**Kick-off: air-driven training glove for stroke patients**

A rehabilitation start-up has asked us for a soft pneumatic hand exoskeleton. It helps people who can't close or open a hand after a stroke to practise grasping. The start-up wants 50 gloves with patients in the first year, starting with the adult right hand.

What the glove must do:
- Close the hand round an empty 56 mm bottle and a filled 250 g cup (50 g a digit), and pinch a 15 mm marker.
- Press with 2.45 N at each digit's tip.
- Bend index, middle and ring finger by 120 degrees over knuckle and middle joint together, the little finger by 100 and the thumb by 70, within 2 s.
- Open the hand again when the air is let out, with no effort from the wearer.
- Last 10,000 closings.

What it must fit:
- The hand: knuckles about 20 mm apart. Knuckle and middle joint are 57 mm apart on the three long fingers and 49 mm on the little finger. Fingers swell, so allow for 2 mm thinner to 3 mm thicker.
- The start-up's control box: five separately valved lines, 0 to 1.6 bar, in 3 x 2 mm tube. No electrics on the hand.

Limits:
- 250 g worn, and at most 25 mm above the backs of the fingers.
- Nothing hard in the palm. Whatever crosses the palm comes off for washing. The rest is wiped down after sweaty sessions.
- One failed digit can be changed without scrapping the glove.

Aim for 400 euros a glove in material and work, with 3,000 euros for all tooling. A small prototype workshop will build it, with resin printers and a bench for hand assembly. None of its printers takes skin-safe rubber, and steel moulds are out of reach.

# The design

**What each joint needs**

The tip force sets the torque. I hold the finger by a loop near its tip, 81 mm from the middle of the knuckle's bending length on a long finger. So the knuckle needs 2.45 N x 81 mm = 0.198 N m. The little finger's lever is 69 mm (0.169 N m) and the thumb's is 28 mm (0.068 N m). The middle joints need only 0.058 N m on a long finger and 0.049 on the little one. If every segment has the same section, the long fingers' knuckles decide it.

The box gives five lines, so a finger's two joints share one. I put a ribbed bladder over each joint and a solid block between them. One bladder along the whole finger would also curl over the straight bone. The block stays straight there and carries a loop. The wearer's own joints are the hinges, so there are no pins to line up.

**Getting 0.2 N m out of 1.6 bar**

A bladder curls if its underside can't stretch. The torque is pressure times bore area times the height of the bore's middle over that underside. Neighbours 20 mm apart leave room for about 15 mm of width. A round bore of 10.6 mm has 88 mm2 at 6.4 mm, which gives 0.09 N m, less than half of what I need. With the same width I put a round roof on straight sides. The bore is then 125 mm2 at 7.3 mm, or 0.146 N m. Hollowing the ribs as well gives 144 mm2 at 7.7 mm under each hollow rib, or 0.177 N m.

That is still short. The rest must come from the bore rounding out under pressure. I estimate 0.20 to 0.21 N m with the finger straight, so the margin is thin and a sample has to prove it.

The walls are 1 mm at the sides and 1.2 mm in the roof. Ribs stand at 4 mm pitch: 11 and 10 on the long fingers, 9 and 8 on the little finger, 12 on the thumb. Between them run 0.8 mm grooves for 0.3 mm aramid thread, wound out and back so that the actuator doesn't twist. Without it, the bladder would swell sideways into its neighbour.

**One strip that holds length and opens the hand**

A fabric strip would stop the underside from stretching, but it wouldn't open the finger. A flat strip of 301 spring steel does both. At 9 x 0.3 mm, bent by 72 degrees over about 40 mm, it pushes back with 0.12 N m. At 0.2 mm that falls to 0.04, which is feeble. At 0.4 mm it rises to 0.29, more than the air can give, so the finger would never close fully. I take 0.3 mm.

The strip's tip is bent up 5 mm into the bladder's cap, because the air pushes the cap forward with 0.16 MPa x 125 mm2 = 20 N, and more as the bore swells. The strip lies sunk between two silicone lips, which keep the thread off its edges. A 2 mm silicone pad underneath keeps steel and thread off the skin. Block and pad together are 20 mm high.

**Casting a bellows that can be taken off its core**

The bladders are Shore A 30 silicone. There are five shapes and 450 pieces a year, and five steel tools would swallow the tooling budget many times over. I cast them in resin-printed moulds round a ribbed rod. The soft silicone stretches over the rod's ribs as the rod is drawn.

A finger can't be one casting, because the outer chamber's rod won't come out through the 3 mm airway in the middle block. So the knuckle bladder ends in a spigot, bonded into the outer bladder over 570 mm2. The air pulls on that bond with 0.16 MPa x 109 mm2 = 17 N, or 0.03 MPa. The thumb has one segment and is one casting. Index, middle and ring share all their actuator pieces, which saves moulds.

**Closing the root**

An aluminium plug shuts each root. Glue alone would peel as the finger bends, so the plug has a land 0.4 mm a side larger than the bore. Eight turns of thread squeeze the 1.7 mm wall onto it by 24%, as a clip holds a hose. The plug is milled from bar; 250 a year doesn't justify a casting tool.

Two M2 x 8 screws from the skin side clamp the steel strip's head between base and plug. At 0.05 N m each pulls with about 125 N. The strip's 0.12 N m over the 3 mm from the screws to the flange's edge asks for 41 N from the pair.

**Holding five roots on a hand**

I could sew the roots to a cloth glove. But 0.2 N m on an 11 mm root is a couple of 18 N, which would roll the cloth up, and a full glove is hard to pull onto a clenched hand. Instead, a printed resin shell lies on the back of the hand, 2.5 mm thick and up to 4 mm toward the thumb's socket. A mould would tie us to one hand size; a print doesn't. It prints standing on its wrist edge, so that the finger pockets open upward. The housing behind the pockets is hollow to save mass, with 45 degree gables that need no support.

The fingers are rolled 10 degrees toward the ball of the thumb, and the thumb is rolled 111 degrees so that its pad faces them.

With four straight fingers pressing, the shell's front wants to lift. About its wrist edge the palm strap must hold some 28 N if the bones carry nothing, so 14 N a side. Each tail turns back on itself, so its lap sees about 7 N. A sewn 20 x 8 mm hook patch holds 16 N at 0.1 N/mm2. A second strap goes round the wrist. Finger loops are 5 mm hook-and-loop tape, threaded through the blocks above the steel strip, so that the strip itself lifts the finger. Bare tape would hold a filled cup with only 4% to spare, so each tip loop carries a silicone grip pad on its outside, 5 mm wide, 1 mm thick and 17 to 18 mm long. Stitches would tear out of plain silicone, so the pad is cut from fabric tape with a silicone face and sewn on, through the loop's outer layer alone, so that the loop still opens. The cup drags at a pad with 0.4 x 6.4 N = 2.6 N at most, which a few stitches hold. On a thinner or thicker finger it shifts by up to 4 mm and still lies under the pulp.

**Air lines**

A long finger takes about 26 ml of free air: 14 ml at 2.6 bar absolute, less the 10 ml already in it. In 1.5 s that is about 9 m/s through the plug's 1.6 mm hole, so the hole won't hold it up. The plug takes 4 x 2.5 mm tube; on the box's 2 mm bore a barb with the same wall would leave only 1.1 mm. Bought push-in unions join the two sizes over the wrist and unplug the glove.

**Assembly and service**

Each actuator is finished on the bench: bond the bladders and plug, bond in the strip, wind the thread, bond on the pad, thread the loops, sew the grip pad to the tip loop's open end. The black tube is fed through the base and out of the pocket, pushed onto the barb and drawn back with the actuator. The root slides in wet and two screws hold it. The wrist strap is threaded first, then come the thumb and the fingers, each with its union; the palm strap comes last. With its union and two screws off, one actuator comes out alone.

**Check against the brief**

Six changes named below, taller bores, bend stops, a turned thumb socket, preset strips, a longer tail on the little finger's tip loop and anodised plugs, still have to be put into the model that follows, and it can't be released without all six.

- Tip force, 2.45 N: to be tested near straight. Missed further on for all four fingers, and near full bend for the thumb: I estimate 0.11 N m at half bend (rated at 0.09) and almost nothing at full bend, because strip and silicone take the rest. All five bladder shapes need a taller bore; how much taller has to be worked out at the bends asked for. Whether that fits is open: 5 mm are left under the height limit, and 1 mm between neighbours under pressure, where taller sides bulge wider.
- Bend of 120, 100 and 70 degrees: designed for 137, 111 and 78; to be tested. Small changes in roof and strip shift it, so every actuator's angle is recorded at 1.6 bar. For 2.45 N at half bend the taller bores must give about 0.30 N m instead of 0.21, which would curl a free finger some 40% further and take the strip past its strength. So every joint needs a stop at its designed angle. Its form, and where its slack lies on a straight finger, have to be worked out with the taller bores.
- Closing in 2 s: to be tested with the box.
- Bottle and cup: to be tested. I estimate 6.4 N from the fingers, met by the thumb. At bare tape's friction of 0.2 that would hold 2.56 N against the cup's 2.45 N, which is tight. A filled cup mustn't slip, so the loops at all five tips have silicone grip pads on their outside, where the cup presses: at a friction of 0.4 they hold 2 x 0.4 x 6.4 N = 5.1 N, twice the cup's weight, to be tested dry and wet.
- Marker: missed, even at the friction of 0.4 taken for the grip pads. The two pulps don't push in line, and the pinch needs a friction of about 0.6. The thumb's socket must be turned to bring them nearer in line, until 0.3 is enough, which leaves the grip pads some margin. The angle has to be worked out, together with the socket's seat on the shell and the thumb's air line. The pinch is then tested, bottle and cup with it, and whether the thumb lies at ease.
- Opening: to be tested. The strip's push fades as it straightens, so a tight hand may stay partly curled. A strip preset to a backward curve would still push there. How much curve it needs has to be worked out with the taller bores, from the stiffness of the patients' hands, which the start-up has yet to give. The preset also adds to the strip's stress at full bend.
- 10,000 closings: to be tested. The strip sees up to 0.49% strain on the little finger, about 950 MPa, some three quarters of full-hard 301's tensile strength. That is more than I'd allow a spring meant to last for ever. It is also just under the yield strength of about 965 MPa, so the strip may take a set. Its thickness, temper and preset and the stops' angles have to be settled together against set and fatigue before release.
- Mass: an estimated 216 g before the six changes, which have 34 g to fit into; to be worked out again with them.
- Height over the fingers: 20 mm vented, before the bores grow taller; to be tested with the taller ones at 1.6 bar. The housing behind the knuckles stands about 27 mm over the skin, but on the back of the hand, where the brief sets no limit.
- Soft palm and washing: met. Only fabric crosses the palm, and that strap draws out. Wiping down the rest: not shown. Sweat can corrode the bare aluminium plugs where they touch stainless screws and strips, so they must be anodised. Whether a wipe cleans the fabric loops and wrist strap is to be tested.
- Finger sizes: met in reach, missed in hold on a swollen little finger. The loops draw in by 3 mm and let out by 4, against 2 and 3 asked for. But on a little finger 3 mm thicker the tip loop's lap shrinks to about 8 mm and holds 4 N, while a vented bladder can pull a clenched finger with 0.2 N m / 20 mm = 10 N, or 5 N a side. A longer tail has to be worked out.
- Changing one digit: met. Two screws and a union free its actuator, and the base stays.
- Joint spacing and control box: met, with bends centred 57 and 49 mm apart, five 3 x 2 mm lines and no electrics. Under pressure I estimate a bladder at 19 mm wide with the bore as drawn, so whether neighbours rub at 20 mm is to be tested with the taller one.
- Cost: not costed; to be worked out against 400 euros a glove and 3,000 for tooling before release. Printed moulds, a printed base and shared finger pieces serve it.

design.py (build123d, millimetres) builds the pieces and their assembly, and ends with product, the parts list, where each made piece names the folder of its shop programs. Its other words: bodies: what moves as one, the first standing still; joins: how the copies of a body hold; joints: a tree, each at 0 in the pose drawn; followers: pushed along until they touch; order: each copy with the way it comes from, and how far; show: about six seconds of the product at work; stands: false if it is held, hung or bolted down; mounted: what a wall, door or bench holds; in_place: wound, tied or threaded where it sits; limbs: a latch, tab or flap that bends as part of its piece; yearly: how many are made in a year; spec: the ratings, loads, sizes and flows of such a product; drives: what moves each axis; tools: tool points with their payload. Part 1 of 2:

FILE: design.py
"""Soft pneumatic hand exoskeleton for an adult right hand.

Hand frame: x toward the wrist, y toward the little finger, z out of the back of the hand.
Actuator frame: origin where the ribs leave the root block, on top of the spring plate; the tip lies toward -x.
"""
import math
from collections import Counter
from functools import cache
from types import SimpleNamespace

from build123d import *


LIFT = 95.6  # the hand frame over the thumb's cap, which is the lowest point

# Bladder sections: a round roof on straight sides
CROWN = 9  # centre of the roof over the plate
BLOCK_R, RIB_R, GROOVE_R = 7.5, 7, 6.3
CHAMBER_R, FLOOR, CHAMBER_CORNER, CAP_STOP = 5.3, 2.5, 3, 1.5  # the chamber ends short of the last turn of thread
BELLOWS_T, BELLOWS_CORNER = GROOVE_R - CHAMBER_R, 2  # past plug and spigot the chamber is a bellows: its wall follows the ribs at this thickness
CHAMBER_DROP = 0.2  # its roof is this much thicker: roof and plate set how far a segment curls at full pressure
RIB_PITCH, GROOVE_W, RIB_FOOT = 4, 0.8, 5  # the ribs end round at their foot, over a smooth band
SET_BACK = GROOVE_W / 2  # of each block from the last turn, so that the end grooves are as wide as the others
MIDDLE_L, CAP_L = 15, 10
ROOT_L = 11
CAP_RAKE, CAP_EDGE, BEVEL, EDGE_R = 0.5, 1.5, 0.8, 1
GAP, PAD_T, PAD_W = 1.5, 2, 13  # the blocks reach this far under the plate's top, and the pad lies under them
PAD_Z = -GAP - PAD_T
SEAT_L, SEAT_W = 2.4, 11.2  # under each rib both lips have a seat for the pad; the thread runs between the seats
# The bladders are cast in printed moulds, since no printer here takes silicone. So that the cores can be drawn, a finger's is two castings:
# the knuckle bladder's spigot is bonded into the outer bladder over the whole middle block, 570 mm2, and the seam lies in a groove
BOND, SPIGOT_PAST = 0.2, 1.5  # the film of adhesive on spigot and plug; the spigot ends under the outer bladder's first rib

# Spring plate, winding and plug
PLATE_W, PLATE_T, PLATE_PLAY, PLATE_CORNER, HEAD_W = 9, 0.3, 0.1, 0.8, 12
RECESS_W, LIP_H, LIP_R = PLATE_W + 2 * PLATE_PLAY, 0.8, 1.2  # the plate lies sunk between two lips, which keep the thread 0.5 off its edges
HOOK_H, HOOK_R, HOOK_SLOT = 5, 4 * PLATE_T, 1  # the plate's tip is bent up into the cap, ahead of the tip loop
THREAD_D, THREAD_STEP, THREAD_BEND = 0.3, 0.34, 1.5
STUB_L, RIDGE_X, RIDGE_H = 3, 1, 0.4  # the plug reaches under the first rib, with a ridge that centres it and keeps the adhesive out of the chamber
NOSE_H, NOSE_ANGLE = 0.8, 30
NOSE_L = NOSE_H / math.tan(math.radians(NOSE_ANGLE))
# The root's seal: a land on the plug, as large as the ridge, lies wholly inside the pocket. Over it a seizing of thread, in a groove of the root block,
# clamps the 1.7 wall by 0.4, or 24%, and the pocket backs wall and seizing all round
LAND_L, SEIZING_R, SEIZING_L, SEIZING_TURNS = 5, 7, 3, 8
SEIZING_X = ROOT_L - LAND_L / 2
FLANGE_T, FLANGE_R, AIRWAY_D, AIRWAY_END, DRILL_POINT = 6, 6, 3, 2.5, 140
HOLLOW_D, HOLLOW_L, COLLAR_T, LUG_H = 8, 14.5, 2, 11  # for lightness the plug's stub is bored out, and behind a collar its flange is cut down to a lug
BARB_L, BARB_NECK_L, BARB_D, BARB_NECK, BARB_NOSE, BARB_BORE = 5.5, 3, 3.2, 2.7, 2.3, 1.6  # barb for 4 x 2.5 polyurethane tube
PORT_X, PORT_Z = ROOT_L + FLANGE_T, (FLOOR + CROWN + CHAMBER_R) / 2
# Two ISO 7045 M2 x 8 screws from the skin side clamp the plate's head between base and plug; they engage 4.5 mm, and their heads lie 0.5 or more below the skin face
SCREW_D, SCREW_PITCH, SCREW_L, SCREW_HEAD, SCREW_GRIP, SCREW_Y = 2, 0.4, 8, (4, 1.6), 3.5, 3.3
TAP_DRILL, TAP_L, TAP_DRILL_L, SCREW_HOLE, COUNTERBORE = 1.6, 5.5, 6.5, 2.4, 4.6
SCREW_SPOTS = [(ROOT_L + FLANGE_T / 2, side * SCREW_Y) for side in (-1, 1)]

# Tubes, and push-in unions to ISO 14743
TUBE_D, TUBE_BORE, SUPPLY_D, SUPPLY_BORE = 4, 2.5, 3, 2
UNION_L, UNION_D, WAIST_L, WAIST_D, UNION_WEB = 27, 9.4, 4.6, 7, 1.4
BUTTON_T, RING_T, RING_D, UNION_EDGE = 1.3, 1.1, 8.4, 0.3
SLEEVE_D, CATCH_D, GRIPPER_D, GRIPPER_L, INSERT = 5.4, 6.4, 7.4, 3.5, 12
SEAL_CORD, SEAL_DEEP, SEAL_W = 1.5, 1.2, 2  # O-ring and its seat
GRIPPER_X = UNION_L / 2 - BUTTON_T - RING_T
SLEEVE_X = GRIPPER_X - GRIPPER_L - RING_T
SEAL_X = SLEEVE_X - SEAL_W / 2

# Digits: ribs in each segment, root, spread, droop and roll
FINGER_ROLL = -10  # the fingers close toward the ball of the thumb, and the thumb's pad faces them
DIGITS = {
    "index": ((11, 10), (2.5, -34, -1.5), 8, 8.5, FINGER_ROLL),
    "middle": ((11, 10), (-2, -14.5, 2), 0.5, 0, FINGER_ROLL),
    "ring": ((11, 10), (2, 7, 1.5), -3, 0, FINGER_ROLL),
    "little": ((9, 8), (1, 29, -2.5), -5.5, 1, FINGER_ROLL),
    "thumb": ((12,), (18, -58.5, -46), 30, 48, 111),
}
FINGERS = ["index", "middle", "ring", "little"]
LONG = FINGERS[:3]  # these share their pieces
# Unions: the end that takes the black tube, heading, climb and roll
UNIONS = {
    "index": ((63, -26, 1), 17, -7, 55),
    "middle": ((57, -7.5, 6), 20, -9, -10),
    "ring": ((67, 10, 4), 2.5, -11, -10),
    "little": ((56, 30, 0), -6, -10, 10),
    "thumb": ((58, -45, -10), 34, 15, 80),
}
TUBE_VIAS = {"index": [(36, -31, 8)]}  # where it leaves the housing
# The clear tubes run on to the control box; each ends here at this point, with this heading and climb
SUPPLY_ENDS = {
    "index": ((122, 10, -9), 40, -5),
    "middle": ((116, 12, 5), 24, 0),
    "ring": ((130, 26, -8), 18, -3),
    "little": ((124, 36, -8), 20, 0),
    "thumb": ((115, -16, 1), 24, -5),
}

# Hand base: sections across the back of the hand, from the thumb's side to the little finger's
SHELL_T, FLAP_T, FLAP_POINTS = 2.5, 4, (2, 4)  # toward the front it thickens on the side that carries the thumb's socket
FRONT_X, REAR_X, OUTSIDE = 3, 83, 100
SKEW, SKEW_Y, SKEW_END = 0.03, -20, 24  # the front falls back toward the little finger
WRIST_ROW = [(-49, -41), (-47, -29), (-43, -21), (-37, -15), (-31, -12), (-24, -10), (-14, -8.5), (0, -8), (14, -8.5), (24, -10), (32, -12.5), (38.5, -18), (42, -34)]
SHELL_ROWS = {
    FRONT_X: [(-63, -45), (-58, -25), (-50, -13.5), (-43, -8.5), (-37, -7), (-28, -5.5), (-15, -3), (2, -2), (19, -3.5), (30, -6), (37, -8.5), (42, -14), (45.5, -33)],
    24: [(-60, -45), (-55.5, -27.5), (-48, -17), (-41, -11), (-35, -7.5), (-27, -5.5), (-15, -3.5), (2, -2.5), (18, -4), (28, -6), (35, -9), (41, -16), (44.5, -34)],
    46: [(-51.5, -42), (-48.5, -28.5), (-45, -19.5), (-38, -13), (-32, -9.5), (-25, -7.5), (-14, -5.5), (1, -5), (15, -5.5), (26, -7), (34, -9.5), (40, -16), (43.5, -34)],
    68: WRIST_ROW,
    REAR_X: WRIST_ROW,
}
# The same sections over the knuckle housing, from their third point to their last but one
HOUSING_ROWS = {
    FRONT_X: [(-49.5, -12.5), (-45, -0.5), (-41.5, 12), (-32.5, 19), (-17, 22), (0, 22.5), (17, 21), (30.5, 17.5), (39.5, 10), (43.5, -6)],
    20: [(-48.5, -15), (-44.5, -3), (-42.5, 10.5), (-34.5, 18.5), (-16.5, 21.5), (1, 22), (18, 20.5), (31.5, 17), (40, 9.5), (43, -6)],
    40: [(-45.5, -18.5), (-39.5, -8), (-36.5, 4.5), (-29.5, 13), (-15, 16.5), (2, 17), (17, 15.5), (27, 12), (35, 5), (39, -10)],
}
HOUSING_H, HOUSING_END, STATIONS = 25, 48, 46
# The housing's profile along the hand: x, and the share of its height that stands there
HOUSING_FALL = [(FRONT_X, 0.92), (4, 0.97), (7, 1), (14, 1), (24, 1), (32, 0.99), (36.5, 0.92), (38.7, 0.75), (39.5, 0.5), (40.2, 0.25), (42.5, 0.07), (HOUSING_END, 0), (58, 0), (70, 0), (REAR_X, 0)]
# The shell's rim seen from each side, as (x, z)
WRIST_CORNER = [(REAR_X - 0.2, -29.5), (REAR_X + 0.2, -18)]
THUMB_RIM = [(1, -14), (5, -27), (4.5, -36), (17, -36), (30, -31), (40, -28.5), *WRIST_CORNER]
OUTER_RIM = [(4, -14), (6, -30), *WRIST_CORNER]
RIM_R = 2.5
SKIN_EDGE = 0.8  # every edge that lies on the hand is rounded: the shell's rim, the strap slots and the counterbores
SOCKET_WALL, SOCKET_L, SOCKET_EDGE, SOCKET_CORNER, SOCKET_BLEND = 3, 23, 5, 6, 1.2
POCKET_GRIP, POCKET_CORNER, FLANGE_PLAY, TUBE_ROOM, TUBE_HOLE = 0.1, 1, 0.3, 6, 5
MOUTH_FLARE, MOUTH_L = 0.4, 2
EYE_D = 6.5  # the thumb's tube leaves its socket through a countersunk hole
# Behind each pocket the housing is hollow, and the shell runs on unbroken under it. A bay drains through its pocket and its tube hole,
# and its gable needs no support in the print. Each by its front, its middle and half its width
BAYS = [(21.5, -31, 9), (17, -11, 9), (21, 9, 9), (20, 29, 9)]
BAY_NOSE, BAY_CORNER, BAY_WALL, BAY_END = 4.5, 2, 2, 35.5

# Finger loops and wrist strap are back-to-back hook-and-loop tape, loops toward the skin all the way round. The palm strap turns over in its slots,
# so it is tape with loops on both faces and no hooks. A lap holds 0.1 N a square millimetre
TAPE_T, LOOP_W, STRAP_W = 1, 5, 12
STRAP_SLOT = (STRAP_W + 1, 2 * TAPE_T + 0.5)  # a tail passes with its patch
LOOP_NIP, SLOT_WALL = 0.2, 1  # a loop runs through its block, over the plate that lifts it; the slot nips its edges, so that it stays there when open
TAPE_R = 1.5 * TAPE_T  # the tightest fold, to the middle of the tape
# Finger loops: the width and thickness of the finger as drawn, and the side that the tab is on.
# Each draws in to a finger 3 thinner, and lets out to one 4 thicker. As drawn the lap is 16 to 20, which holds 8 to 10 N
LOOPS = {"middle": (19, 17.5, -1), "tip": (17, 14.5, 1), "little middle": (17, 16, -1), "little tip": (14, 12, 1), "thumb": (19, 16, -1)}
TAB_L, TAB_ANGLE = 10, 10  # the tab stands off the lap, to be peeled or pulled
GRIP_TURN, GRIP_END = 40, 1  # the grip pad on a tip loop follows its two lower folds through this angle, and ends flat
WRIST_X, WRIST_FOLDS, WRIST_SLOTS = 73.5, 13, (2.4, 10.8)  # the slots lie at these points of the shell's section
WRIST_Z, WRIST_R, WRIST_LAP = -54, 16, 24  # under the wrist
PALM_SLOTS = ((13, 1.8), (26, 11.4))  # x and point of the section
PALM_EDGE, PALM_EDGE_FOLD = (-14.5, -8.5), (8.5, -8)  # where the strap leaves the shell, from its slot, and its slanted fold there
PALM_TILT = 10  # it follows the shell's curve from the slot to that edge
PALM_Z, PALM_WEB, PALM_WEB_FOLD, PALM_LAP = -38, (1.5, -54), 10, 20  # through the thumb's web and across the palm
PATCH_W, PATCH_BACK = 8, 6  # the patch on each tail

# Ratings, at full pressure, where the air rounds the bellows out in its winding and swells the hollow ribs between the turns.
PRESSURE_BAR, FINGER_BEND, TIP_NEWTONS, PEAK_TORQUE, RATED_TORQUE = 1.6, 137, 2.45, 0.2, 0.09
CLOSING_S, PAYLOAD_KG = 1.5, 0.05
BEND_PER_RIB = FINGER_BEND / sum(DIGITS["index"][0])


def aimed(point, heading, climb, roll=0):
    return Pos(*point) * Rot(Z=heading) * Rot(Y=-climb) * Rot(X=roll)


def seat(digit):
    """An actuator's frame in the hand frame."""
    return aimed(*DIGITS[digit][1:])


def across(x):
    return Plane.YZ.offset(x)


def dee(radius, bottom, corner):
    """A round roof about the crown, on straight sides and a flat bottom."""
    with BuildSketch() as section:
        with BuildLine():
            FilletPolyline((radius, CROWN), (radius, bottom), (-radius, bottom), (-radius, CROWN), radius=corner)
            ThreePointArc((-radius, CROWN), (0, CROWN + radius), (radius, CROWN))
        make_face()
    return section.sketch


def chamber(grown=0):
    return dee(CHAMBER_R + grown, FLOOR - grown, CHAMBER_CORNER + grown)


def bar(section, x0, x1):
    """A section drawn along x."""
    with BuildPart() as length:
        with BuildSketch(across(x0)):
            add(section)
        extrude(amount=x1 - x0)
    return length.part


def corners(points, radii):
    """For each inner point of a path: where its arc starts, its middle, and where it ends."""
    arcs = []
    for a, b, c, radius in zip(points, points[1:], points[2:], radii):
        back, on = (a - b).normalized(), (c - b).normalized()
        half = math.radians(back.get_angle(on)) / 2
        arcs.append((b + back * (radius / math.tan(half)), b + (back + on).normalized() * (radius / math.sin(half) - radius), b + on * (radius / math.tan(half))))
    return arcs


# ---------------------------------------------------------------- actuators

@cache
def rib(inset=0, crown=CROWN):
    """One rib about x = 0: over the roof, down both sides, and round at its feet. Inset by the wall, it is the rib's hollow."""
    half = (RIB_PITCH - GROOVE_W) / 2
    radius = (half ** 2 + (RIB_R - GROOVE_R) ** 2) / (2 * (RIB_R - GROOVE_R))
    inside = (GROOVE_R + CHAMBER_R) / 2 - inset
    with BuildPart() as bead:
        with BuildSketch(Plane.XY.offset(RIB_FOOT)) as crest:
            with Locations((0, RIB_R - radius)):
                Circle(radius - inset)
            split(bisect_by=Plane.ZX.offset(inside))
        extrude(amount=crown - RIB_FOOT)
        with BuildSketch(Plane.XY.offset(RIB_FOOT)):
            add(crest.sketch_local)
            split(bisect_by=Plane.YZ)
        revolve(axis=Axis((0, 0, RIB_FOOT), (0, 1, 0)), revolution_arc=180)
        mirror(about=Plane.XZ)
        with BuildSketch(Plane.XY.offset(crown)):
            add(crest.sketch_local)
        revolve(axis=Axis((0, 0, crown), (1, 0, 0)), revolution_arc=180)
    return bead.part


@cache
def ribs(count):
    """A ribbed length from x = 0 toward the tip, with a flat-bottomed groove for the thread between its ribs and at both ends."""
    length = count * RIB_PITCH
    with BuildPart() as ribbed:
        add(bar(dee(GROOVE_R, -LIP_H, LIP_R), -length - SET_BACK, SET_BACK))
        with Locations((-length / 2, 0, 0)), GridLocations(RIB_PITCH, 0, count, 1):
            add(rib())
            Box(SEAT_L, SEAT_W, GAP, align=(Align.CENTER, Align.CENTER, Align.MAX))
    return ribbed.part


def block(x0, x1, bevels, raked=False):
    """A smooth block down to the pad, bevelled at the ends named by their x. A cap's front is raked and rounded."""
    with BuildPart() as smooth:
        add(bar(dee(BLOCK_R, PAD_Z - 2 * CAP_EDGE, 2 * CAP_EDGE), x0, x1))
        chamfer([edge for x in bevels for edge in smooth.edges().filter_by_position(Axis.X, x - 0.01, x + 0.01)], BEVEL)
        if raked:
            split(bisect_by=Plane((x0 + CAP_RAKE, 0, -GAP), z_dir=(CROWN + BLOCK_R + GAP + EDGE_R, 0, CAP_RAKE)))
            fillet(smooth.faces().sort_by(Axis.X)[0].edges(), CAP_EDGE)
        split(bisect_by=Plane.XY.offset(-GAP))
    return smooth.part


def tip_loop_x(count):
    """From the start of the last ribbed length."""
    return -count * RIB_PITCH - SET_BACK - SLOT_WALL - (LOOP_W - LOOP_NIP) / 2


def hook_x(count):
    """Where the plate begins to bend up."""
    return tip_loop_x(count) - LOOP_W / 2


def bladder_ends(count, rooted, capped):
    return -count * RIB_PITCH - (CAP_L if capped else MIDDLE_L + SPIGOT_PAST), ROOT_L if rooted else MIDDLE_L - SET_BACK


def recess(count, capped, rear, bottom):
    """The plate's bed in a bladder's underside. In a cap it turns up into the slot for the hook."""
    with BuildPart() as bed:
        with BuildSketch(Plane.XZ):
            with BuildLine():
                if capped:
                    back = hook_x(count) - HOOK_R
                    front, top = back - HOOK_SLOT, HOOK_H + BOND
                    FilletPolyline((rear, 0), (back, 0), (back, top), radius=HOOK_R)
                    Polyline((back, top), (front, top), (front, bottom), (rear, bottom), (rear, 0))
                else:
                    front = -count * RIB_PITCH - SET_BACK
                    Polyline((rear, 0), (front, 0), (front, bottom), (rear, bottom), close=True)
            make_face()
        extrude(amount=RECESS_W / 2, both=True)
    return bed.part


def cores(count, capped, front, rear):
    """The chamber, and the airway that leads on through a spigot. The chamber's mouth at the rear takes a plug or a spigot,
    and ramps down into the bellows. The ribs are hollow, but for the first, which seats plug or spigot, and the last, which rims the end wall."""
    end = CAP_STOP - count * RIB_PITCH
    mouth, waist = chamber(), Pos(0, -CHAMBER_DROP) * dee(CHAMBER_R, BELLOWS_T + CHAMBER_DROP, BELLOWS_CORNER)
    with BuildPart() as room:
        for x, section in ((rear, mouth), (-RIB_PITCH / 2, mouth), (-RIB_PITCH, waist)):
            with BuildSketch(across(x)):
                add(section)
        loft(ruled=True)
        add(bar(waist, end, -RIB_PITCH))
        with Locations((-count * RIB_PITCH / 2, 0, 0)), GridLocations(RIB_PITCH, 0, count - 2, 1):
            add(rib(BELLOWS_T, CROWN - CHAMBER_DROP))
        fillet(room.edges(Select.NEW), BELLOWS_T)
        if not capped:
            with BuildSketch(across(end)):
                with Locations((0, PORT_Z)):
                    Circle(AIRWAY_D / 2)
            extrude(amount=front - end)
    return room.part


def nosed(section, x0, x1):
    """A length that goes into a chamber, with a lead-in at x0."""
    with BuildPart() as length:
        add(bar(section, x0, x1))
        end = length.faces().sort_by(Axis.X)[0]
        chamfer(end.edges(), NOSE_H, NOSE_L, reference=end)
    return length.part


def bladder(count, rooted, capped):
    """A ribbed length between a root block or the middle block, and a tip cap or a spigot."""
    end = -count * RIB_PITCH - SET_BACK
    front, rear = bladder_ends(count, rooted, capped)
    with BuildPart() as body:
        add(ribs(count))
        add(block(SET_BACK, rear, [SET_BACK] if rooted else [SET_BACK, rear]))
        add(block(front, end, [end], raked=True) if capped else nosed(chamber(-BOND), front, end))
        if rooted:
            with BuildSketch(across(SEIZING_X)):  # the seizing's groove
                add(dee(BLOCK_R + 1, PAD_Z, LIP_R))
                add(dee(SEIZING_R, -LIP_H, LIP_R), mode=Mode.SUBTRACT)
            extrude(amount=SEIZING_L / 2, both=True, mode=Mode.SUBTRACT)
        if capped:
            with BuildSketch(Plane.XZ):  # the slots for the loops
                with Locations(*[(x, TAPE_T / 2) for x in ([tip_loop_x(count)] if rooted else [tip_loop_x(count), MIDDLE_L / 2])]):
                    Rectangle(LOOP_W - LOOP_NIP, TAPE_T)
            extrude(amount=BLOCK_R + 1, both=True, mode=Mode.SUBTRACT)
        add(recess(count, capped, rear, PAD_Z), mode=Mode.SUBTRACT)
        add(cores(count, capped, front, rear), mode=Mode.SUBTRACT)
    return body.part


def make_knuckle_bladder():
    return bladder(DIGITS["index"][0][0], rooted=True, capped=False)


def make_outer_bladder():
    return bladder(DIGITS["index"][0][1], rooted=False, capped=True)


def make_little_knuckle_bladder():
    return bladder(DIGITS["little"][0][0], rooted=True, capped=False)


def make_little_outer_bladder():
    return bladder(DIGITS["little"][0][1], rooted=False, capped=True)


def make_thumb_bladder():
    return bladder(DIGITS["thumb"][0][0], rooted=True, capped=True)


def starts(digit):
    """Where each ribbed length of a digit starts."""
    counts = DIGITS[digit][0]
    return [0, -counts[0] * RIB_PITCH - MIDDLE_L][: len(counts)]


def plate_ends(digit):
    """The plate's flat runs from its hook in the tip cap to the floor of the root pocket."""
    return starts(digit)[-1] + hook_x(DIGITS[digit][0][-1]), PORT_X - 2 * PLATE_PLAY


def plate_corners(digit, front):
    """Clockwise from the front: the blade, and the head behind the bladder's root."""
    neck, rear = ROOT_L + 2 * PLATE_PLAY, plate_ends(digit)[1]
    side = [(front, PLATE_W / 2), (neck, PLATE_W / 2), (neck, HEAD_W / 2), (rear, HEAD_W / 2)]
    return [*side, *((x, -y) for x, y in side[::-1])]


def spring_plate(digit):
    """It opens the finger and takes the air's thrust: screwed at its head, bonded along its whole length, and hooked into the tip cap.
    Bond and thread hold it to an even arc, from which it springs back straight."""
    bend_x = plate_ends(digit)[0]
    with BuildPart() as plate:
        with BuildSketch():
            with BuildLine():
                FilletPolyline(plate_corners(digit, bend_x - HOOK_H), radius=PLATE_CORNER, close=True)
            make_face()
            with Locations(*SCREW_SPOTS):
                Circle(SCREW_HOLE / 2, mode=Mode.SUBTRACT)
            split(bisect_by=across(bend_x))
        extrude(amount=PLATE_T, dir=(0, 0, -1))
        revolve(plate.faces().sort_by(Axis.X)[0], Axis((bend_x, 0, HOOK_R), (0, 1, 0)), 90)
        with BuildSketch(across(bend_x - HOOK_R)) as hook:
            with Locations((0, HOOK_R)):
                Rectangle(PLATE_W, HOOK_H - HOOK_R, align=(Align.CENTER, Align.MIN))
            fillet(hook.vertices().group_by(Axis.Y)[-1], PLATE_CORNER)
        extrude(amount=-PLATE_T)
    return plate.part


def make_spring_plate():
    return spring_plate("index")


def make_little_spring_plate():
    return spring_plate("little")


def make_thumb_spring_plate():
    return spring_plate("thumb")


def pad_ends(digit):
    return starts(digit)[-1] - DIGITS[digit][0][-1] * RIB_PITCH - CAP_L + CAP_RAKE, ROOT_L


def pad(digit):
    """One strip from tip to root, bonded to the blocks and seats after winding. It keeps plate and thread off the skin."""
    front, rear = pad_ends(digit)
    with BuildPart() as strip:
        with BuildSketch(Plane.XY.offset(PAD_Z)):
            with Locations(((front + rear) / 2, 0)):
                RectangleRounded(rear - front, PAD_W, CAP_EDGE)
        extrude(amount=PAD_T)
    return strip.part


def make_finger_pad():
    return pad("index")


def make_little_pad():
    return pad("little")


def make_thumb_pad():
    return pad("thumb")


def thread(radius, turns):
    """Turns round bladder and plate in a groove of that radius, each by its x and by how far below the lips it passes."""
    side, knee = radius + THREAD_D / 2, LIP_R + THREAD_D / 2
    points, radii = [], []
    for x, below in turns:
        low = -LIP_H - THREAD_D / 2 - below
        rise = [(side - knee - THREAD_BEND, low), (side, low), (side, CROWN + side)]
        points += [Vector(x, -y, z) for y, z in rise] + [Vector(x, y, z) for y, z in rise[::-1]]
        radii += [THREAD_BEND, knee, side, side, knee, THREAD_BEND]
    arcs = corners(points, radii[1:])
    with BuildPart() as wound:
        with BuildLine() as path:
            for here, (start, middle, end) in zip([points[0], *(arc[2] for arc in arcs)], arcs):
                if (start - here).length > 0.01:
                    Line(here, start)
                ThreePointArc(start, middle, end)
            Line(arcs[-1][2], points[-1])
        with BuildSketch(Plane(points[0], z_dir=points[1] - points[0])):
            Circle(THREAD_D / 2)
        sweep(path=path.wire())
    return wound.part


@cache
def make_winding(grooves):
    """Through so many grooves and back, so that the actuator does not twist. It is laid snug and seals nothing.
    A coat of silicone locks each turn in its groove; the coat and the knots are not drawn"""
    places = [-k * RIB_PITCH for k in range(grooves)]
    return thread(GROOVE_R, [(x + THREAD_STEP / 2, 0) for x in places] + [(x - THREAD_STEP / 2, THREAD_STEP) for x in places[::-1]])


def make_root_seizing():
    """Close turns, drawn to 2 N each, that clamp the root block on the plug's land as a hose is clamped on its tail.
    Silicone fills the groove flush; that and the knots are not drawn"""
    return thread(SEIZING_R, [((k - (SEIZING_TURNS - 1) / 2) * THREAD_STEP, 0) for k in range(SEIZING_TURNS)])


def make_inlet_plug():
    """Shuts the root, takes the black tube on its barb, and is screwed to the base.
    The seal is its land, under the seizing and inside the pocket. Ridge and bonded shank ahead of it take the wall's pull as the finger bends;
    should that bond peel, the peel ends at the land, and at most 6 mm of wall lie bare between the winding and the pocket."""
    neck, end, bore_x, hollow_x = PORT_X + BARB_NECK_L, PORT_X + BARB_L, PORT_X - AIRWAY_END, HOLLOW_L - STUB_L
    nose_l = (BARB_D - BARB_NOSE) / 2 / math.tan(math.radians(NOSE_ANGLE))
    slope = 1 / 2 / math.tan(math.radians(DRILL_POINT / 2))
    with BuildPart() as plug:
        add(nosed(chamber(RIDGE_H), -STUB_L, -RIDGE_X))
        add(bar(chamber(-BOND), -RIDGE_X, ROOT_L))
        add(nosed(chamber(RIDGE_H), ROOT_L - LAND_L - NOSE_L, ROOT_L))
        add(bar(dee(FLANGE_R, 0, EDGE_R), ROOT_L, PORT_X))
        with Locations((ROOT_L + COLLAR_T, 0, LUG_H)):
            Box(FLANGE_T, 2 * FLANGE_R, FLANGE_R, align=(Align.MIN, Align.CENTER, Align.MIN), mode=Mode.SUBTRACT)
        with Locations((0, 0, PORT_Z)):
            add(turned([(PORT_X, 0), (PORT_X, BARB_NECK), (neck, BARB_NECK), (neck, BARB_D), (end - nose_l, BARB_D), (end, BARB_NOSE), (end, 0)]))
            add(turned([(-STUB_L, 0), (-STUB_L, HOLLOW_D), (hollow_x, HOLLOW_D), (hollow_x + (HOLLOW_D - AIRWAY_D) * slope, AIRWAY_D),
                        (bore_x, AIRWAY_D), (bore_x + (AIRWAY_D - BARB_BORE) * slope, BARB_BORE), (end, BARB_BORE), (end, 0)]), mode=Mode.SUBTRACT)
        for diameter, depth in ((TAP_DRILL, TAP_DRILL_L), (SCREW_D, TAP_L)):
            with BuildSketch():
                with Locations(*SCREW_SPOTS):
                    Circle(diameter / 2)
            extrude(amount=depth, mode=Mode.SUBTRACT)
    return plug.part


def make_root_screw():
    head_d, head_h = SCREW_HEAD
    with BuildPart() as screw:
        Cylinder(head_d / 2, head_h, align=(Align.CENTER, Align.CENTER, Align.MIN))
        fillet(screw.edges().sort_by(Axis.Z)[-1], head_h / 2)
        with BuildSketch(Plane.XY.offset(head_h)):
            Rectangle(SCREW_D, SCREW_D / 4)
            Rectangle(SCREW_D / 4, SCREW_D)
        extrude(amount=-head_h / 2, mode=Mode.SUBTRACT)
        Cylinder(SCREW_D / 2, SCREW_L, align=(Align.CENTER, Align.CENTER, Align.MAX))
    return screw.part


def turned(profile):
    """A profile of (x, diameter) points, turned about x."""
    with BuildPart() as round_piece:
        with BuildSketch():
            with BuildLine():
                Polyline([(x, d / 2) for x, d in profile], close=True)
            make_face()
        revolve(axis=Axis.X)
    return round_piece.part


# ---------------------------------------------------------------- air lines

def make_union_body():
    """A reducing push-in union: 4 mm tube at -x, 3 mm tube at +x. Two webs stiffen its waist."""
    def half(tube_d):
        seal_d, seat_x, stop = tube_d + 2 * SEAL_DEEP, SLEEVE_X - SEAL_W, UNION_L / 2 - INSERT
        return [(WAIST_L / 2 - UNION_EDGE, WAIST_D), (WAIST_L / 2 + UNION_EDGE, UNION_D), (GRIPPER_X - UNION_EDGE, UNION_D), (GRIPPER_X, UNION_D - 2 * UNION_EDGE),
                (GRIPPER_X, GRIPPER_D), (SLEEVE_X, GRIPPER_D), (SLEEVE_X, seal_d), (seat_x, seal_d), (seat_x, tube_d), (stop, tube_d), (stop, SUPPLY_BORE)]

    with BuildPart() as body:
        add(turned([*half(SUPPLY_D), *[(-x, d) for x, d in half(TUBE_D)[::-1]]]))
        with Locations(Plane.ZY), PolarLocations((UNION_D + WAIST_D) / 4 - UNION_EDGE, 2):
            Box((UNION_D - WAIST_D) / 2, UNION_WEB, WAIST_L + 2 * UNION_EDGE)
    return body.part


def make_union_seal(tube_d):
    with BuildPart() as seal:
        Torus((tube_d + SEAL_DEEP) / 2, SEAL_CORD / 2, rotation=(0, 90, 0))
    return seal.part


def make_union_gripper():
    return turned([(-GRIPPER_L, SLEEVE_D), (-GRIPPER_L, GRIPPER_D), (0, GRIPPER_D), (0, RING_D), (RING_T, RING_D), (RING_T, SLEEVE_D)])


def make_union_collar(bore):
    catch = -RING_T - GRIPPER_L
    return turned([(catch - RING_T, bore), (catch - RING_T, SLEEVE_D), (catch, CATCH_D), (catch, SLEEVE_D), (0, SLEEVE_D), (0, UNION_D), (BUTTON_T - UNION_EDGE, UNION_D),
                   (BUTTON_T, UNION_D - 2 * UNION_EDGE), (BUTTON_T, bore + 2 * UNION_EDGE), (BUTTON_T - UNION_EDGE, bore)])


def union_at(digit):
    return aimed(*UNIONS[digit]) * Pos(UNION_L / 2)


def run(start, start_l, end, end_l, via=()):
    """A tube's middle line: straight out of one frame, and straight into another."""
    a, b = Plane(start), Plane(end)
    with BuildLine() as line:
        first = Line(a.origin, a.origin + a.x_dir * start_l)
        Spline(first @ 1, *via, b.origin, tangents=(a.x_dir, b.x_dir))
        Line(b.origin, b.origin + b.x_dir * end_l)
    return line.wire()


def tube(path, outside, bore=0):
    with BuildPart() as hose:
        with BuildSketch(Plane(path @ 0, z_dir=path % 0)):
            Circle(outside / 2)
            if bore:
                Circle(bore / 2, mode=Mode.SUBTRACT)
        sweep(path=path)
    return hose.part


def tube_path(digit):
    via = [Plane(seat(digit)).to_local_coords(Vector(point)) for point in TUBE_VIAS.get(digit, [])]
    return run(Pos(PORT_X, 0, PORT_Z), BARB_L, seat(digit).inverse() * aimed(*UNIONS[digit]), INSERT, via)


def make_short_tube(digit):
    return tube(tube_path(digit), TUBE_D, TUBE_BORE)


def make_supply_tube(digit):
    return tube(run(Pos(UNION_L / 2 - INSERT), INSERT + 1, union_at(digit).inverse() * aimed(*SUPPLY_ENDS[digit]), 2), SUPPLY_D, SUPPLY_BORE)


# ---------------------------------------------------------------- hand base

def row_at(rows, x):
    """The section at x, on smooth curves through the given ones."""
    shares = [math.prod((x - other) / (own - other) for other in rows if other != own) for own in rows]
    return [sum((Vector(x, *point) * share for point, share in zip(column, shares)), Vector()) for column in zip(*rows.values())]


def smooth(points):
    return Edge.make_spline(points, parameters=list(range(len(points))))


def shell_plane(x, point):
    """The plane that touches the plain shell at x, at a point of its section there."""
    def place(dx, step):
        return Vector(smooth(row_at(SHELL_ROWS, x + dx)).geom_adaptor().Value(point + step).Coord())

    lengthwise, crosswise = place(STRAP_W / 2, 0) - place(-STRAP_W / 2, 0), place(0, 0.1) - place(0, -0.1)
    return Plane(place(0, 0), x_dir=lengthwise, z_dir=lengthwise.cross(crosswise))


def on_shell(x, point, height=0):
    return shell_plane(x, point).offset(height).origin


def wall(x, point):
    """The shell's thickness at x, at a point of its section."""
    full, none = FLAP_POINTS
    return SHELL_T + (FLAP_T - SHELL_T) * min(max((none - point) / (none - full), 0), 1) * (REAR_X - x) / (REAR_X - FRONT_X)


def skew(x, y):
    return SKEW * (y - SKEW_Y) * (max(SKEW_END - x, 0) / (SKEW_END - FRONT_X)) ** 2


def outside(x, share):
    """The points of the section at x, with that share of the housing's height standing on the shell."""
    shell = row_at(SHELL_ROWS, x)
    housing = [*shell[:2], *row_at(HOUSING_ROWS, min(x, HOUSING_END)), shell[-1]]
    return [low + (high - low) * share for low, high in zip(shell, housing)]


def inset(points, depths):
    """The points of a section, each moved so far toward the hand."""
    along = [(points[min(k + 1, len(points) - 1)] - points[max(k - 1, 0)]).normalized() for k in range(len(points))]
    return [point + way.cross(Vector(1, 0, 0)) * depth for point, way, depth in zip(points, along, depths)]


def between(x, upper, lower):
    upper, lower = ([point + Vector(skew(x, point.Y), 0, 0) for point in side] for side in (upper, lower))
    return Wire([smooth(upper), Edge.make_line(upper[-1], lower[-1]), smooth(lower[::-1]), Edge.make_line(lower[0], upper[0])])


def shell_section(x, share):
    shell = outside(x, 0)
    return between(x, outside(x, share), inset(shell, [wall(x, k) for k in range(len(shell))]))


def hollow_section(x, share):
    """The room between the housing's wall and the shell."""
    roof = outside(x, share)
    return between(x, inset(roof, [BAY_WALL] * len(roof))[3:-1], inset(outside(x, 0), [SHELL_T - BAY_WALL] * len(roof))[3:-1])


def stations():
    """Along the hand: x, and the share of the housing's height there."""
    fall = Edge.make_spline([Vector(x, share * HOUSING_H) for x, share in HOUSING_FALL])
    return [(at.X, at.Y / HOUSING_H) for at in (fall @ (k / (STATIONS - 1)) for k in range(STATIONS))]


@cache
def shell_form():
    return Solid.make_loft([shell_section(x, share) for x, share in stations()])


def pocket(digit):
    """Grips a root block and its pad behind a flared mouth. Its ledge bears the plate's head; its end stops the plug's flange over the screw holes."""
    def section(grown):
        return dee(BLOCK_R + grown, PAD_Z - grown, POCKET_CORNER)

    root_x, root_y, _ = DIGITS[digit][1]
    mouth = FRONT_X + skew(FRONT_X, root_y) - root_x if digit in FINGERS else 0
    with BuildPart() as room:
        for x, grown in ((mouth - 2 * MOUTH_L, 3 * MOUTH_FLARE), (mouth + MOUTH_L, 0)):
            with BuildSketch(across(x)):
                add(section(grown - POCKET_GRIP))
        loft()
        add(bar(section(-POCKET_GRIP), mouth + MOUTH_L, ROOT_L))
        add(bar(dee(FLANGE_R + FLANGE_PLAY, -PLATE_T, FLANGE_PLAY), ROOT_L, PORT_X))
        if digit in FINGERS:
            with BuildSketch(across(PORT_X)):
                with Locations((0, PORT_Z)):
                    Circle(TUBE_ROOM / 2)
            extrude(amount=2 * BARB_L)
        with BuildSketch():
            with Locations(*SCREW_SPOTS):
                Circle(SCREW_HOLE / 2)
        extrude(amount=-SCREW_L)
    return room.part


def counterbores():
    """They sink a root's two screw heads below the skin face."""
    with BuildPart() as bores:
        with BuildSketch(Plane.XY.offset(-SCREW_GRIP)):
            with Locations(*SCREW_SPOTS):
                Circle(COUNTERBORE / 2)
        extrude(amount=-2 * SCREW_L)
    return bores.part


def bays():
    """The housing's hollow, parted by webs. Each bay has a gable of 45 degrees toward its pocket."""
    with BuildPart() as rooms:
        with BuildSketch():
            for front, y, half in BAYS:
                side = [(front, BAY_NOSE), (front + half - BAY_NOSE, half), (BAY_END, half)]
                with BuildLine():
                    FilletPolyline([(x, y + out) for x, out in side] + [(x, y - out) for x, out in side[::-1]], radius=BAY_CORNER, close=True)
                make_face()
        extrude(amount=HOUSING_H, both=True)
        add(Solid.make_loft([hollow_section(x, share) for x, share in stations() if ROOT_L < x < BAY_END + BAY_WALL]), mode=Mode.INTERSECT)
    return rooms.part


def thumb_socket():
    with BuildPart() as socket:
        add(bar(dee(BLOCK_R + SOCKET_WALL, PAD_Z - SOCKET_WALL, SOCKET_CORNER), 0, SOCKET_L))
        fillet(socket.faces().sort_by(Axis.X)[-1].edges(), SOCKET_EDGE)
        fillet(socket.faces().sort_by(Axis.X)[0].edges(), EDGE_R)
    return socket.part


def strap_slot(x, point):
    with BuildPart() as slot:
        with BuildSketch(shell_plane(x, point)):
            RectangleRounded(*STRAP_SLOT, EDGE_R / 2)
        extrude(amount=wall(x, point) + 2 * TAPE_T, both=True)
    return slot.part


@cache
def make_hand_base():
    with BuildPart() as base:
        add(shell_form())
        for rim, side in ((THUMB_RIM, 1), (OUTER_RIM, -1)):
            with BuildSketch(Plane.XZ):
                with BuildLine():
                    FilletPolyline(rim, radius=RIM_R)
                    Polyline(rim[-1], (OUTSIDE, rim[-1][1]), (OUTSIDE, -OUTSIDE), (-OUTSIDE, -OUTSIDE), (-OUTSIDE, rim[0][1]), rim[0])
                make_face()
            extrude(amount=OUTSIDE, dir=(0, -side, 0), mode=Mode.SUBTRACT)
        fillet(base.faces().sort_by(SortBy.AREA)[-2].edges(), SKIN_EDGE)
        add(seat("thumb") * thumb_socket())
        fillet(base.edges(Select.NEW) & base.faces().sort_by(SortBy.AREA)[-1].edges(), SOCKET_BLEND)
        with Locations(seat("thumb") * Location(Plane((SOCKET_L, 0, PORT_Z), z_dir=(1, 0, 0)))):
            CounterSinkHole(TUBE_D / 2, EYE_D / 2, SOCKET_WALL, 90)
        add([strap_slot(x, point) for x, point in (*PALM_SLOTS, *((WRIST_X, point) for point in WRIST_SLOTS))], mode=Mode.SUBTRACT)
        fillet(base.edges(Select.NEW) & base.faces().sort_by(SortBy.AREA)[-2].edges(), SKIN_EDGE)
        add([seat(digit) * counterbores() for digit in DIGITS], mode=Mode.SUBTRACT)
        fillet(base.edges(Select.NEW), SKIN_EDGE)
        add(bays(), mode=Mode.SUBTRACT)
        for digit in DIGITS:
            add(seat(digit) * pocket(digit), mode=Mode.SUBTRACT)
            add(seat(digit) * tube(tube_path(digit), TUBE_HOLE), mode=Mode.SUBTRACT)
    return base.part


# ---------------------------------------------------------------- straps

def folds(way):
    """A tape along a way of (point, fold radius, the fold's line from edge to edge). Gives its two ends, and for each fold:
    the line where it starts, the axis that the tape turns about, the angle and the radius."""
    points, lines = [Vector(point) for point, _, _ in way], [Vector(way[0][2])]
    for a, b, (_, _, wish) in zip(points, points[1:], way[1:]):
        normal = (b - a).cross(lines[-1]).normalized()
        lines.append(Vector(wish) - normal * normal.dot(Vector(wish)))
    turns = []
    for a, b, c, line, (_, radius, _) in zip(points, points[1:], points[2:], lines[1:], way[1:]):
        into, out = ((d - d.project_to_line(line)).normalized() for d in (b - a, c - b))
        angle, axis = into.get_angle(out), into.cross(out).normalized()
        start = b - into * (radius * math.tan(math.radians(angle) / 2))
        turns.append(((start - line / 2, start + line / 2), Axis(start + axis.cross(into) * radius, axis), angle, radius))
    first, last = ((points[k] - lines[k] / 2, points[k] + lines[k] / 2) for k in (0, -1))
    return first, turns, last


def tape(way):
    """Flat lengths with a round fold between each two."""
    edge, turns, last = folds(way)
    with BuildPart() as strap:
        for start, axis, angle, _ in [*turns, (last, None, 0, 0)]:
            flat = Face(Wire.make_polygon([*edge, *start[::-1]]))
            extrude(flat, amount=TAPE_T / 2, both=True)
            if axis:
                up = flat.normal_at() * (TAPE_T / 2)
                revolve(Face(Wire.make_polygon([start[0] - up, start[0] + up, start[1] + up, start[1] - up])), axis, angle)
                edge = [Vector(Vertex(end).rotate(axis, angle)) for end in start]
    return strap.part


def loop_bottom(kind):
    """The middle of the inner layer, under the finger."""
    return PAD_Z - LOOPS[kind][1] - TAPE_T / 2


def loop_way(kind):
    """One layer runs through the block, over the plate. Its two ends lap under and beside the finger, and the outer one ends in a tab."""
    width, _, hand = LOOPS[kind]
    half, bottom = (width + TAPE_T) / 2, loop_bottom(kind)
    radius = half - 2 * TAPE_T
    mouth, corner = Vector(BLOCK_R + TAPE_R, TAPE_T / 2), Vector(half, bottom)
    up = (mouth - corner).normalized()
    out = Vector(up.Y, -up.X)
    outer = corner + out * TAPE_T - up * (TAPE_T * (1 + out.Y) / up.Y)
    root = outer + up * (half + TAPE_T)
    way = [((radius - half, bottom), 0), (corner, radius), (mouth, TAPE_R), ((-mouth.X, mouth.Y), TAPE_R), ((-half, outer.Y), radius),
           (outer, radius + TAPE_T), (root, 2 * TAPE_R), (root + up.rotate(Axis.Z, -TAB_ANGLE) * TAB_L, 0)]
    return [((0, hand * Vector(point).X, Vector(point).Y), fold, (LOOP_W, 0, 0)) for point, fold in way]


def make_middle_loop():
    return tape(loop_way("middle"))


def make_tip_loop():
    return tape(loop_way("tip"))


def make_little_middle_loop():
    return tape(loop_way("little middle"))


def make_little_tip_loop():
    return tape(loop_way("little tip"))


def make_thumb_loop():
    return tape(loop_way("thumb"))


def grip_pad(kind):
    """Fabric tape with a silicone face, sewn on the outside of a tip loop, where the cup presses.
    The seam takes only the loop's outer layer, so that the lap still opens."""
    line, turn, sides = (LOOP_W, 0, 0), math.radians(GRIP_TURN), []
    for _, axis, _, fold in folds(loop_way(kind))[1][3:5]:
        side, radius = math.copysign(1, axis.position.Y), fold + TAPE_T
        reach = radius * math.tan(turn / 2)
        corner = axis.position + Vector(0, side * reach, -radius)
        end = corner + Vector(0, side * math.cos(turn), math.sin(turn)) * (reach + GRIP_END)
        sides.append([(end, 0, line), (corner, radius, line)])
    return tape([*sides[0], *sides[1][::-1]])


def make_grip_pad():
    return grip_pad("tip")


def make_little_grip_pad():
    return grip_pad("little tip")


def make_thumb_grip_pad():
    return grip_pad("thumb")


OVER = TAPE_T  # the middle of a tape that lies on the shell


def under(x, point):
    """The middle of a tape that turns under the shell."""
    return -wall(x, point) - TAPE_R


def wrist_way():
    """Over the shell, down through both slots, and lapped under the wrist."""
    near, far = WRIST_SLOTS
    back = [on_shell(WRIST_X, near + (far - near) * k / WRIST_FOLDS, OVER) for k in range(WRIST_FOLDS + 1)]
    a, b = (on_shell(WRIST_X, point, under(WRIST_X, point) - TAPE_T) for point in WRIST_SLOTS)
    middle, upper = (a.Y + b.Y) / 2, WRIST_Z + TAPE_T
    way = [(middle + WRIST_LAP / 2, WRIST_Z, 0), (a.Y, WRIST_Z, WRIST_R), (a.Y, a.Z, 2 * TAPE_R), (back[0].Y, back[0].Z, TAPE_R), *[(p.Y, p.Z, WRIST_R) for p in back[1:-1]],
           (back[-1].Y, back[-1].Z, TAPE_R), (b.Y, b.Z, 2 * TAPE_R), (b.Y, upper, WRIST_R), (middle - WRIST_LAP / 2, upper, 0)]
    return [((WRIST_X, y, z), radius, (STRAP_W, 0, 0)) for y, z, radius in way]


def make_wrist_strap():
    return tape(wrist_way())

def palm_way():
    """Across the palm, through the thumb's web, and from under the shell out through a slot at each side.
    Both tails are turned back on the outside, carry a patch and end in a tab: peeled open, the strap draws out for washing."""
    slot, (x, point), full, lap = shell_plane(*PALM_SLOTS[0]), PALM_SLOTS[1], (STRAP_W, 0, 0), Vector(0, 0, -2 * TAPE_T)
    over, below = (Plane(slot.offset(height).location * Rot(X=PALM_TILT)) for height in (OVER, under(*PALM_SLOTS[0])))
    along, waist = over.x_dir * STRAP_W, over.x_dir * PALM_EDGE_FOLD[0] + over.y_dir * PALM_EDGE_FOLD[1]
    lower, upper = on_shell(x, point, under(x, point)), on_shell(x, point, OVER + TAPE_T)
    edge, outer_web = over.from_local_coords(PALM_EDGE), Vector(*PALM_WEB, PALM_Z) + lap
    inward = waist.cross(outer_web - edge).normalized()
    inner = Axis(edge + inward * lap.length, outer_web - edge)
    web, palm = inner.intersect(Plane.XY.offset(PALM_Z)), Vector(x, lower.Y - STRAP_W / 2, PALM_Z)
    fold, tail = lap.cross(inward).normalized() * PALM_WEB_FOLD, (palm - web).normalized() * (PATCH_BACK + PALM_LAP + TAB_L)
    back = palm + (palm - web) * ((upper.Y - palm.Y) / (palm.Y - web.Y)) + lap
    return [(web + tail + lap, 0, fold), (outer_web, 2 * TAPE_R + lap.length, fold), (edge, TAPE_R, waist), (over.origin, TAPE_R, along),
            (below.origin, TAPE_R, along), (inner.intersect(below), TAPE_R, waist), (web, 2 * TAPE_R, fold),
            (palm, 4 * TAPE_R, full), (lower, TAPE_R, full), (upper, TAPE_R, full), (back, 4 * TAPE_R, full), (palm - tail + lap, 0, full)]


def make_palm_strap():
    return tape(palm_way())


def make_palm_patch():
    """Hook tape with a plain back, sewn on each tail of the palm strap. Its hooks lie buried in the lap, which holds 16 N."""
    with BuildPart() as patch:
        with BuildSketch():
            RectangleRounded(PALM_LAP, PATCH_W, EDGE_R)
        extrude(amount=TAPE_T)
    return patch.part


def patch_places():
    way = [point for point, _, _ in palm_way()]
    tails = [(end, (end - fold).normalized()) for fold, end in (way[-2:], way[1::-1])]
    return [Plane(end - along * (TAB_L + PALM_LAP / 2), x_dir=along, z_dir=(0, 0, 1)).offset(TAPE_T / 2).location for end, along in tails]


# ---------------------------------------------------------------- assembly

HAND = Pos(0, 0, LIFT) * Rot(Z=-90)

LASHINGS = [(digit, x, grooves) for digit in DIGITS for start, count in zip(starts(digit), DIGITS[digit][0])
            for x, grooves in ((start, (count + 1) // 2), (start - (count + 1) // 2 * RIB_PITCH, count // 2 + 1))]
WINDINGS = {7: "Thumb winding", 6: "Long winding", 5: "Medium winding", 4: "Short winding"}


def on(digit, x=0):
    return HAND * seat(digit) * Pos(x)


def in_union(digit, x=0, turn=0):
    return HAND * union_at(digit) * Rot(Z=turn) * Pos(x)


def tip_loop_at(digit):
    return on(digit, starts(digit)[-1] + tip_loop_x(DIGITS[digit][0][-1]))


def middle_at(digit):
    return on(digit, starts(digit)[1] + MIDDLE_L / 2)


if __name__ == "__main__":
    knuckle, outer, plate = make_knuckle_bladder(), make_outer_bladder(), make_spring_plate()
    finger_pad, plug, seizing, screw = make_finger_pad(), make_inlet_plug(), make_root_seizing(), make_root_screw()
    middle_loop, tip_loop, grip = make_middle_loop(), make_tip_loop(), make_grip_pad()
    union, ring, collar, small_collar = make_union_body(), make_union_gripper(), make_union_collar(TUBE_D), make_union_collar(SUPPLY_D)
    seal, small_seal, collar_x = make_union_seal(TUBE_D), make_union_seal(SUPPLY_D), GRIPPER_X + RING_T
    assembly = Compound(children=[
        HAND * make_hand_base(),  # Hand base-1
        HAND * make_palm_strap(),  # Palm strap-1
        *[HAND * place * make_palm_patch() for place in patch_places()],  # Palm patch
        HAND * make_wrist_strap(),  # Wrist strap-1
        *[on(d) * knuckle for d in LONG],  # Knuckle bladder
        *[on(d, starts(d)[1]) * outer for d in LONG],  # Outer bladder
        on("little") * make_little_knuckle_bladder(),  # Little knuckle bladder-1
        on("little", starts("little")[1]) * make_little_outer_bladder(),  # Little outer bladder-1
        on("thumb") * make_thumb_bladder(),  # Thumb bladder-1
        *[on(d) * plate for d in LONG],  # Spring plate
        on("little") * make_little_spring_plate(),  # Little spring plate-1
        on("thumb") * make_thumb_spring_plate(),  # Thumb spring plate-1
        *[on(d) * finger_pad for d in LONG],  # Finger pad
        on("little") * make_little_pad(),  # Little pad-1
        on("thumb") * make_thumb_pad(),  # Thumb pad-1
        *[on(d, x) * make_winding(n) for d, x, n in LASHINGS if n == 7],  # Thumb winding
        *[on(d, x) * make_winding(n) for d, x, n in LASHINGS if n == 6],  # Long winding
        *[on(d, x) * make_winding(n) for d, x, n in LASHINGS if n == 5],  # Medium winding
        *[on(d, x) * make_winding(n) for d, x, n in LASHINGS if n == 4],  # Short winding
        *[on(d, SEIZING_X) * seizing for d in DIGITS],  # Root seizing
        *[on(d) * plug for d in DIGITS],  # Inlet plug
        *[on(d) * Pos(x, y, -SCREW_GRIP) * Rot(X=180) * screw for d in DIGITS for x, y in SCREW_SPOTS],  # Root screw
        *[middle_at(d) * middle_loop for d in LONG],  # Middle loop
        *[tip_loop_at(d) * tip_loop for d in LONG],  # Tip loop
        middle_at("little") * make_little_middle_loop(),  # Little middle loop-1
        tip_loop_at("little") * make_little_tip_loop(),  # Little tip loop-1
        tip_loop_at("thumb") * make_thumb_loop(),  # Thumb loop-1
        *[tip_loop_at(d) * grip for d in LONG],  # Grip pad
        tip_loop_at("little") * make_little_grip_pad(),  # Little grip pad-1
        tip_loop_at("thumb") * make_thumb_grip_pad(),  # Thumb grip pad-1
        on("index") * make_short_tube("index"),  # Index tube-1
        on("middle") * make_short_tube("middle"),  # Middle tube-1
        on("ring") * make_short_tube("ring"),  # Ring tube-1
        on("little") * make_short_tube("little"),  # Little tube-1
        on("thumb") * make_short_tube("thumb"),  # Thumb tube-1
        *[in_union(d) * union for d in DIGITS],  # Union body
        *[in_union(d, SEAL_X, 180) * seal for d in DIGITS],  # Union seal
        *[in_union(d, SEAL_X) * small_seal for d in DIGITS],  # Small union seal
        *[in_union(d, GRIPPER_X, turn) * ring for d in DIGITS for turn in (180, 0)],  # Union gripper
        *[in_union(d, collar_x, 180) * collar for d in DIGITS],  # Union collar
        *[in_union(d, collar_x) * small_collar for d in (*LONG, "thumb")],  # Small union collar
        in_union("little", collar_x) * small_collar,  # Orange union collar-1
        in_union("index") * make_supply_tube("index"),  # Index supply tube-1
        in_union("middle") * make_supply_tube("middle"),  # Middle supply tube-1
        in_union("ring") * make_supply_tube("ring"),  # Ring supply tube-1
        in_union("little") * make_supply_tube("little"),  # Little supply tube-1
        in_union("thumb") * make_supply_tube("thumb"),  # Thumb supply tube-1
    ])


# ---------------------------------------------------------------- product

SILICONE, BLUE_TAPE = "#d6d5d2 translucent silicone", "#3c4496 fabric"
UNION = "push-in reducing union, 4 mm to 3 mm tube, straight, 10 bar"


def made(names, material, finish, **more):
    return {name: {"folder": name.lower().replace(" ", "_"), "material": material, "finish": finish, **more} for name in names}


def bought(names, what, material, finish, grams, **more):
    return {name: {"bought": what, "material": material, "finish": finish, "grams": grams, **more} for name in names}


pieces = {
    **made(["Hand base"], "resin", "#eef0e6 plastic"),
    **made(["Knuckle bladder", "Outer bladder", "Little knuckle bladder", "Little outer bladder", "Thumb bladder"], "silicone", SILICONE, flexible=True),
    **made(["Spring plate", "Little spring plate", "Thumb spring plate"], "stainless spring steel 301", "stainless steel", flexible=True),
    **made(["Inlet plug"], "aluminium 6061-T6", "aluminium",
           threads=[{"male": False, "d": SCREW_D, "pitch": SCREW_PITCH, "from": [x, y, 0], "to": [x, y, TAP_L]} for x, y in SCREW_SPOTS]),
    **made(["Finger pad", "Little pad", "Thumb pad"], "silicone", SILICONE, flexible=True),
    **made(["Palm strap", "Palm patch", "Wrist strap", "Middle loop", "Tip loop", "Little middle loop", "Little tip loop", "Thumb loop",
            "Grip pad", "Little grip pad", "Thumb grip pad"], "fabric", BLUE_TAPE),
    **bought([*WINDINGS.values(), "Root seizing"], "aramid cord 0.3 mm", "fabric", "white fabric", 0.06, flexible=True),
    "Root screw": {"bought": f"ISO7045 M{SCREW_D}x{SCREW_L}", "finish": "stainless steel"},  # A2, 0.05 N m, with low-strength threadlocker
    **bought([f"{digit.title()} tube" for digit in DIGITS], "polyurethane air tube 4 x 2.5 mm", "TPU", "black plastic", 0.5, flexible=True),
    **bought([f"{digit.title()} supply tube" for digit in DIGITS], "polyurethane air tube 3 x 2 mm", "TPU", "clear", 0.3, flexible=True),
    **bought(["Union body"], UNION, "PBT", "#e9e8ee plastic", 1.6),
    **bought(["Union seal", "Small union seal"], UNION, "rubber NBR", "black rubber", 0.04),
    **bought(["Union gripper"], UNION, "stainless steel", "blackened steel", 0.3),
    **bought(["Union collar", "Small union collar"], UNION, "pom", "#d4d6d4 plastic", 0.2),
    **bought(["Orange union collar"], UNION, "pom", "#d9601c plastic", 0.2),
}
OWN_PIECES = {
    "little": dict(knuckle="Little knuckle bladder", outer="Little outer bladder", plate="Little spring plate", pad="Little pad",
                   middle_loop="Little middle loop", tip_loop="Little tip loop", grip="Little grip pad", far_collar="Orange union collar"),
    "thumb": dict(knuckle="Thumb bladder", plate="Thumb spring plate", pad="Thumb pad", tip_loop="Thumb loop", grip="Thumb grip pad"),
}
counted = Counter()


def next_copy(piece):
    counted[piece] += 1
    return f"{piece}-{counted[piece]}"


def next_kit(digit):
    """A digit's copies, by their job."""
    jobs = dict(knuckle="Knuckle bladder", outer="Outer bladder", plate="Spring plate", pad="Finger pad", plug="Inlet plug", seizing="Root seizing",
                middle_loop="Middle loop", tip_loop="Tip loop", grip="Grip pad", tube=f"{digit.title()} tube", supply=f"{digit.title()} supply tube",
                union="Union body", seal="Union seal", far_seal="Small union seal", gripper="Union gripper", far_gripper="Union gripper",
                collar="Union collar", far_collar="Small union collar")
    threads = [next_copy(WINDINGS[grooves]) for owner, _, grooves in LASHINGS if owner == digit]
    screws = [next_copy("Root screw") for _ in SCREW_SPOTS]
    return SimpleNamespace(threads=threads, screws=screws, **{job: next_copy(piece) for job, piece in (jobs | OWN_PIECES.get(digit, {})).items()})


def spot(place, x=0, z=0):
    return [round(v, 3) for v in (place * Pos(x, 0, z)).position]


def direction(place, axis, sign=1):
    return [round(sign * v, 5) for v in getattr(Plane(place), axis + "_dir")]


PATCHES = ["Palm patch-1", "Palm patch-2"]
bodies = {"base": ["Hand base-1"]}
# The straps are threaded through slots and closed on themselves, not knotted
joins = [["Palm strap-1", "Hand base-1", "tie"], ["Wrist strap-1", "Hand base-1", "tie"], *([patch, "Palm strap-1", "sew"] for patch in PATCHES)]
joints, drives, limbs, followers, tools, flows, loads, fitting = [], [], [], [], [], [], [], {}
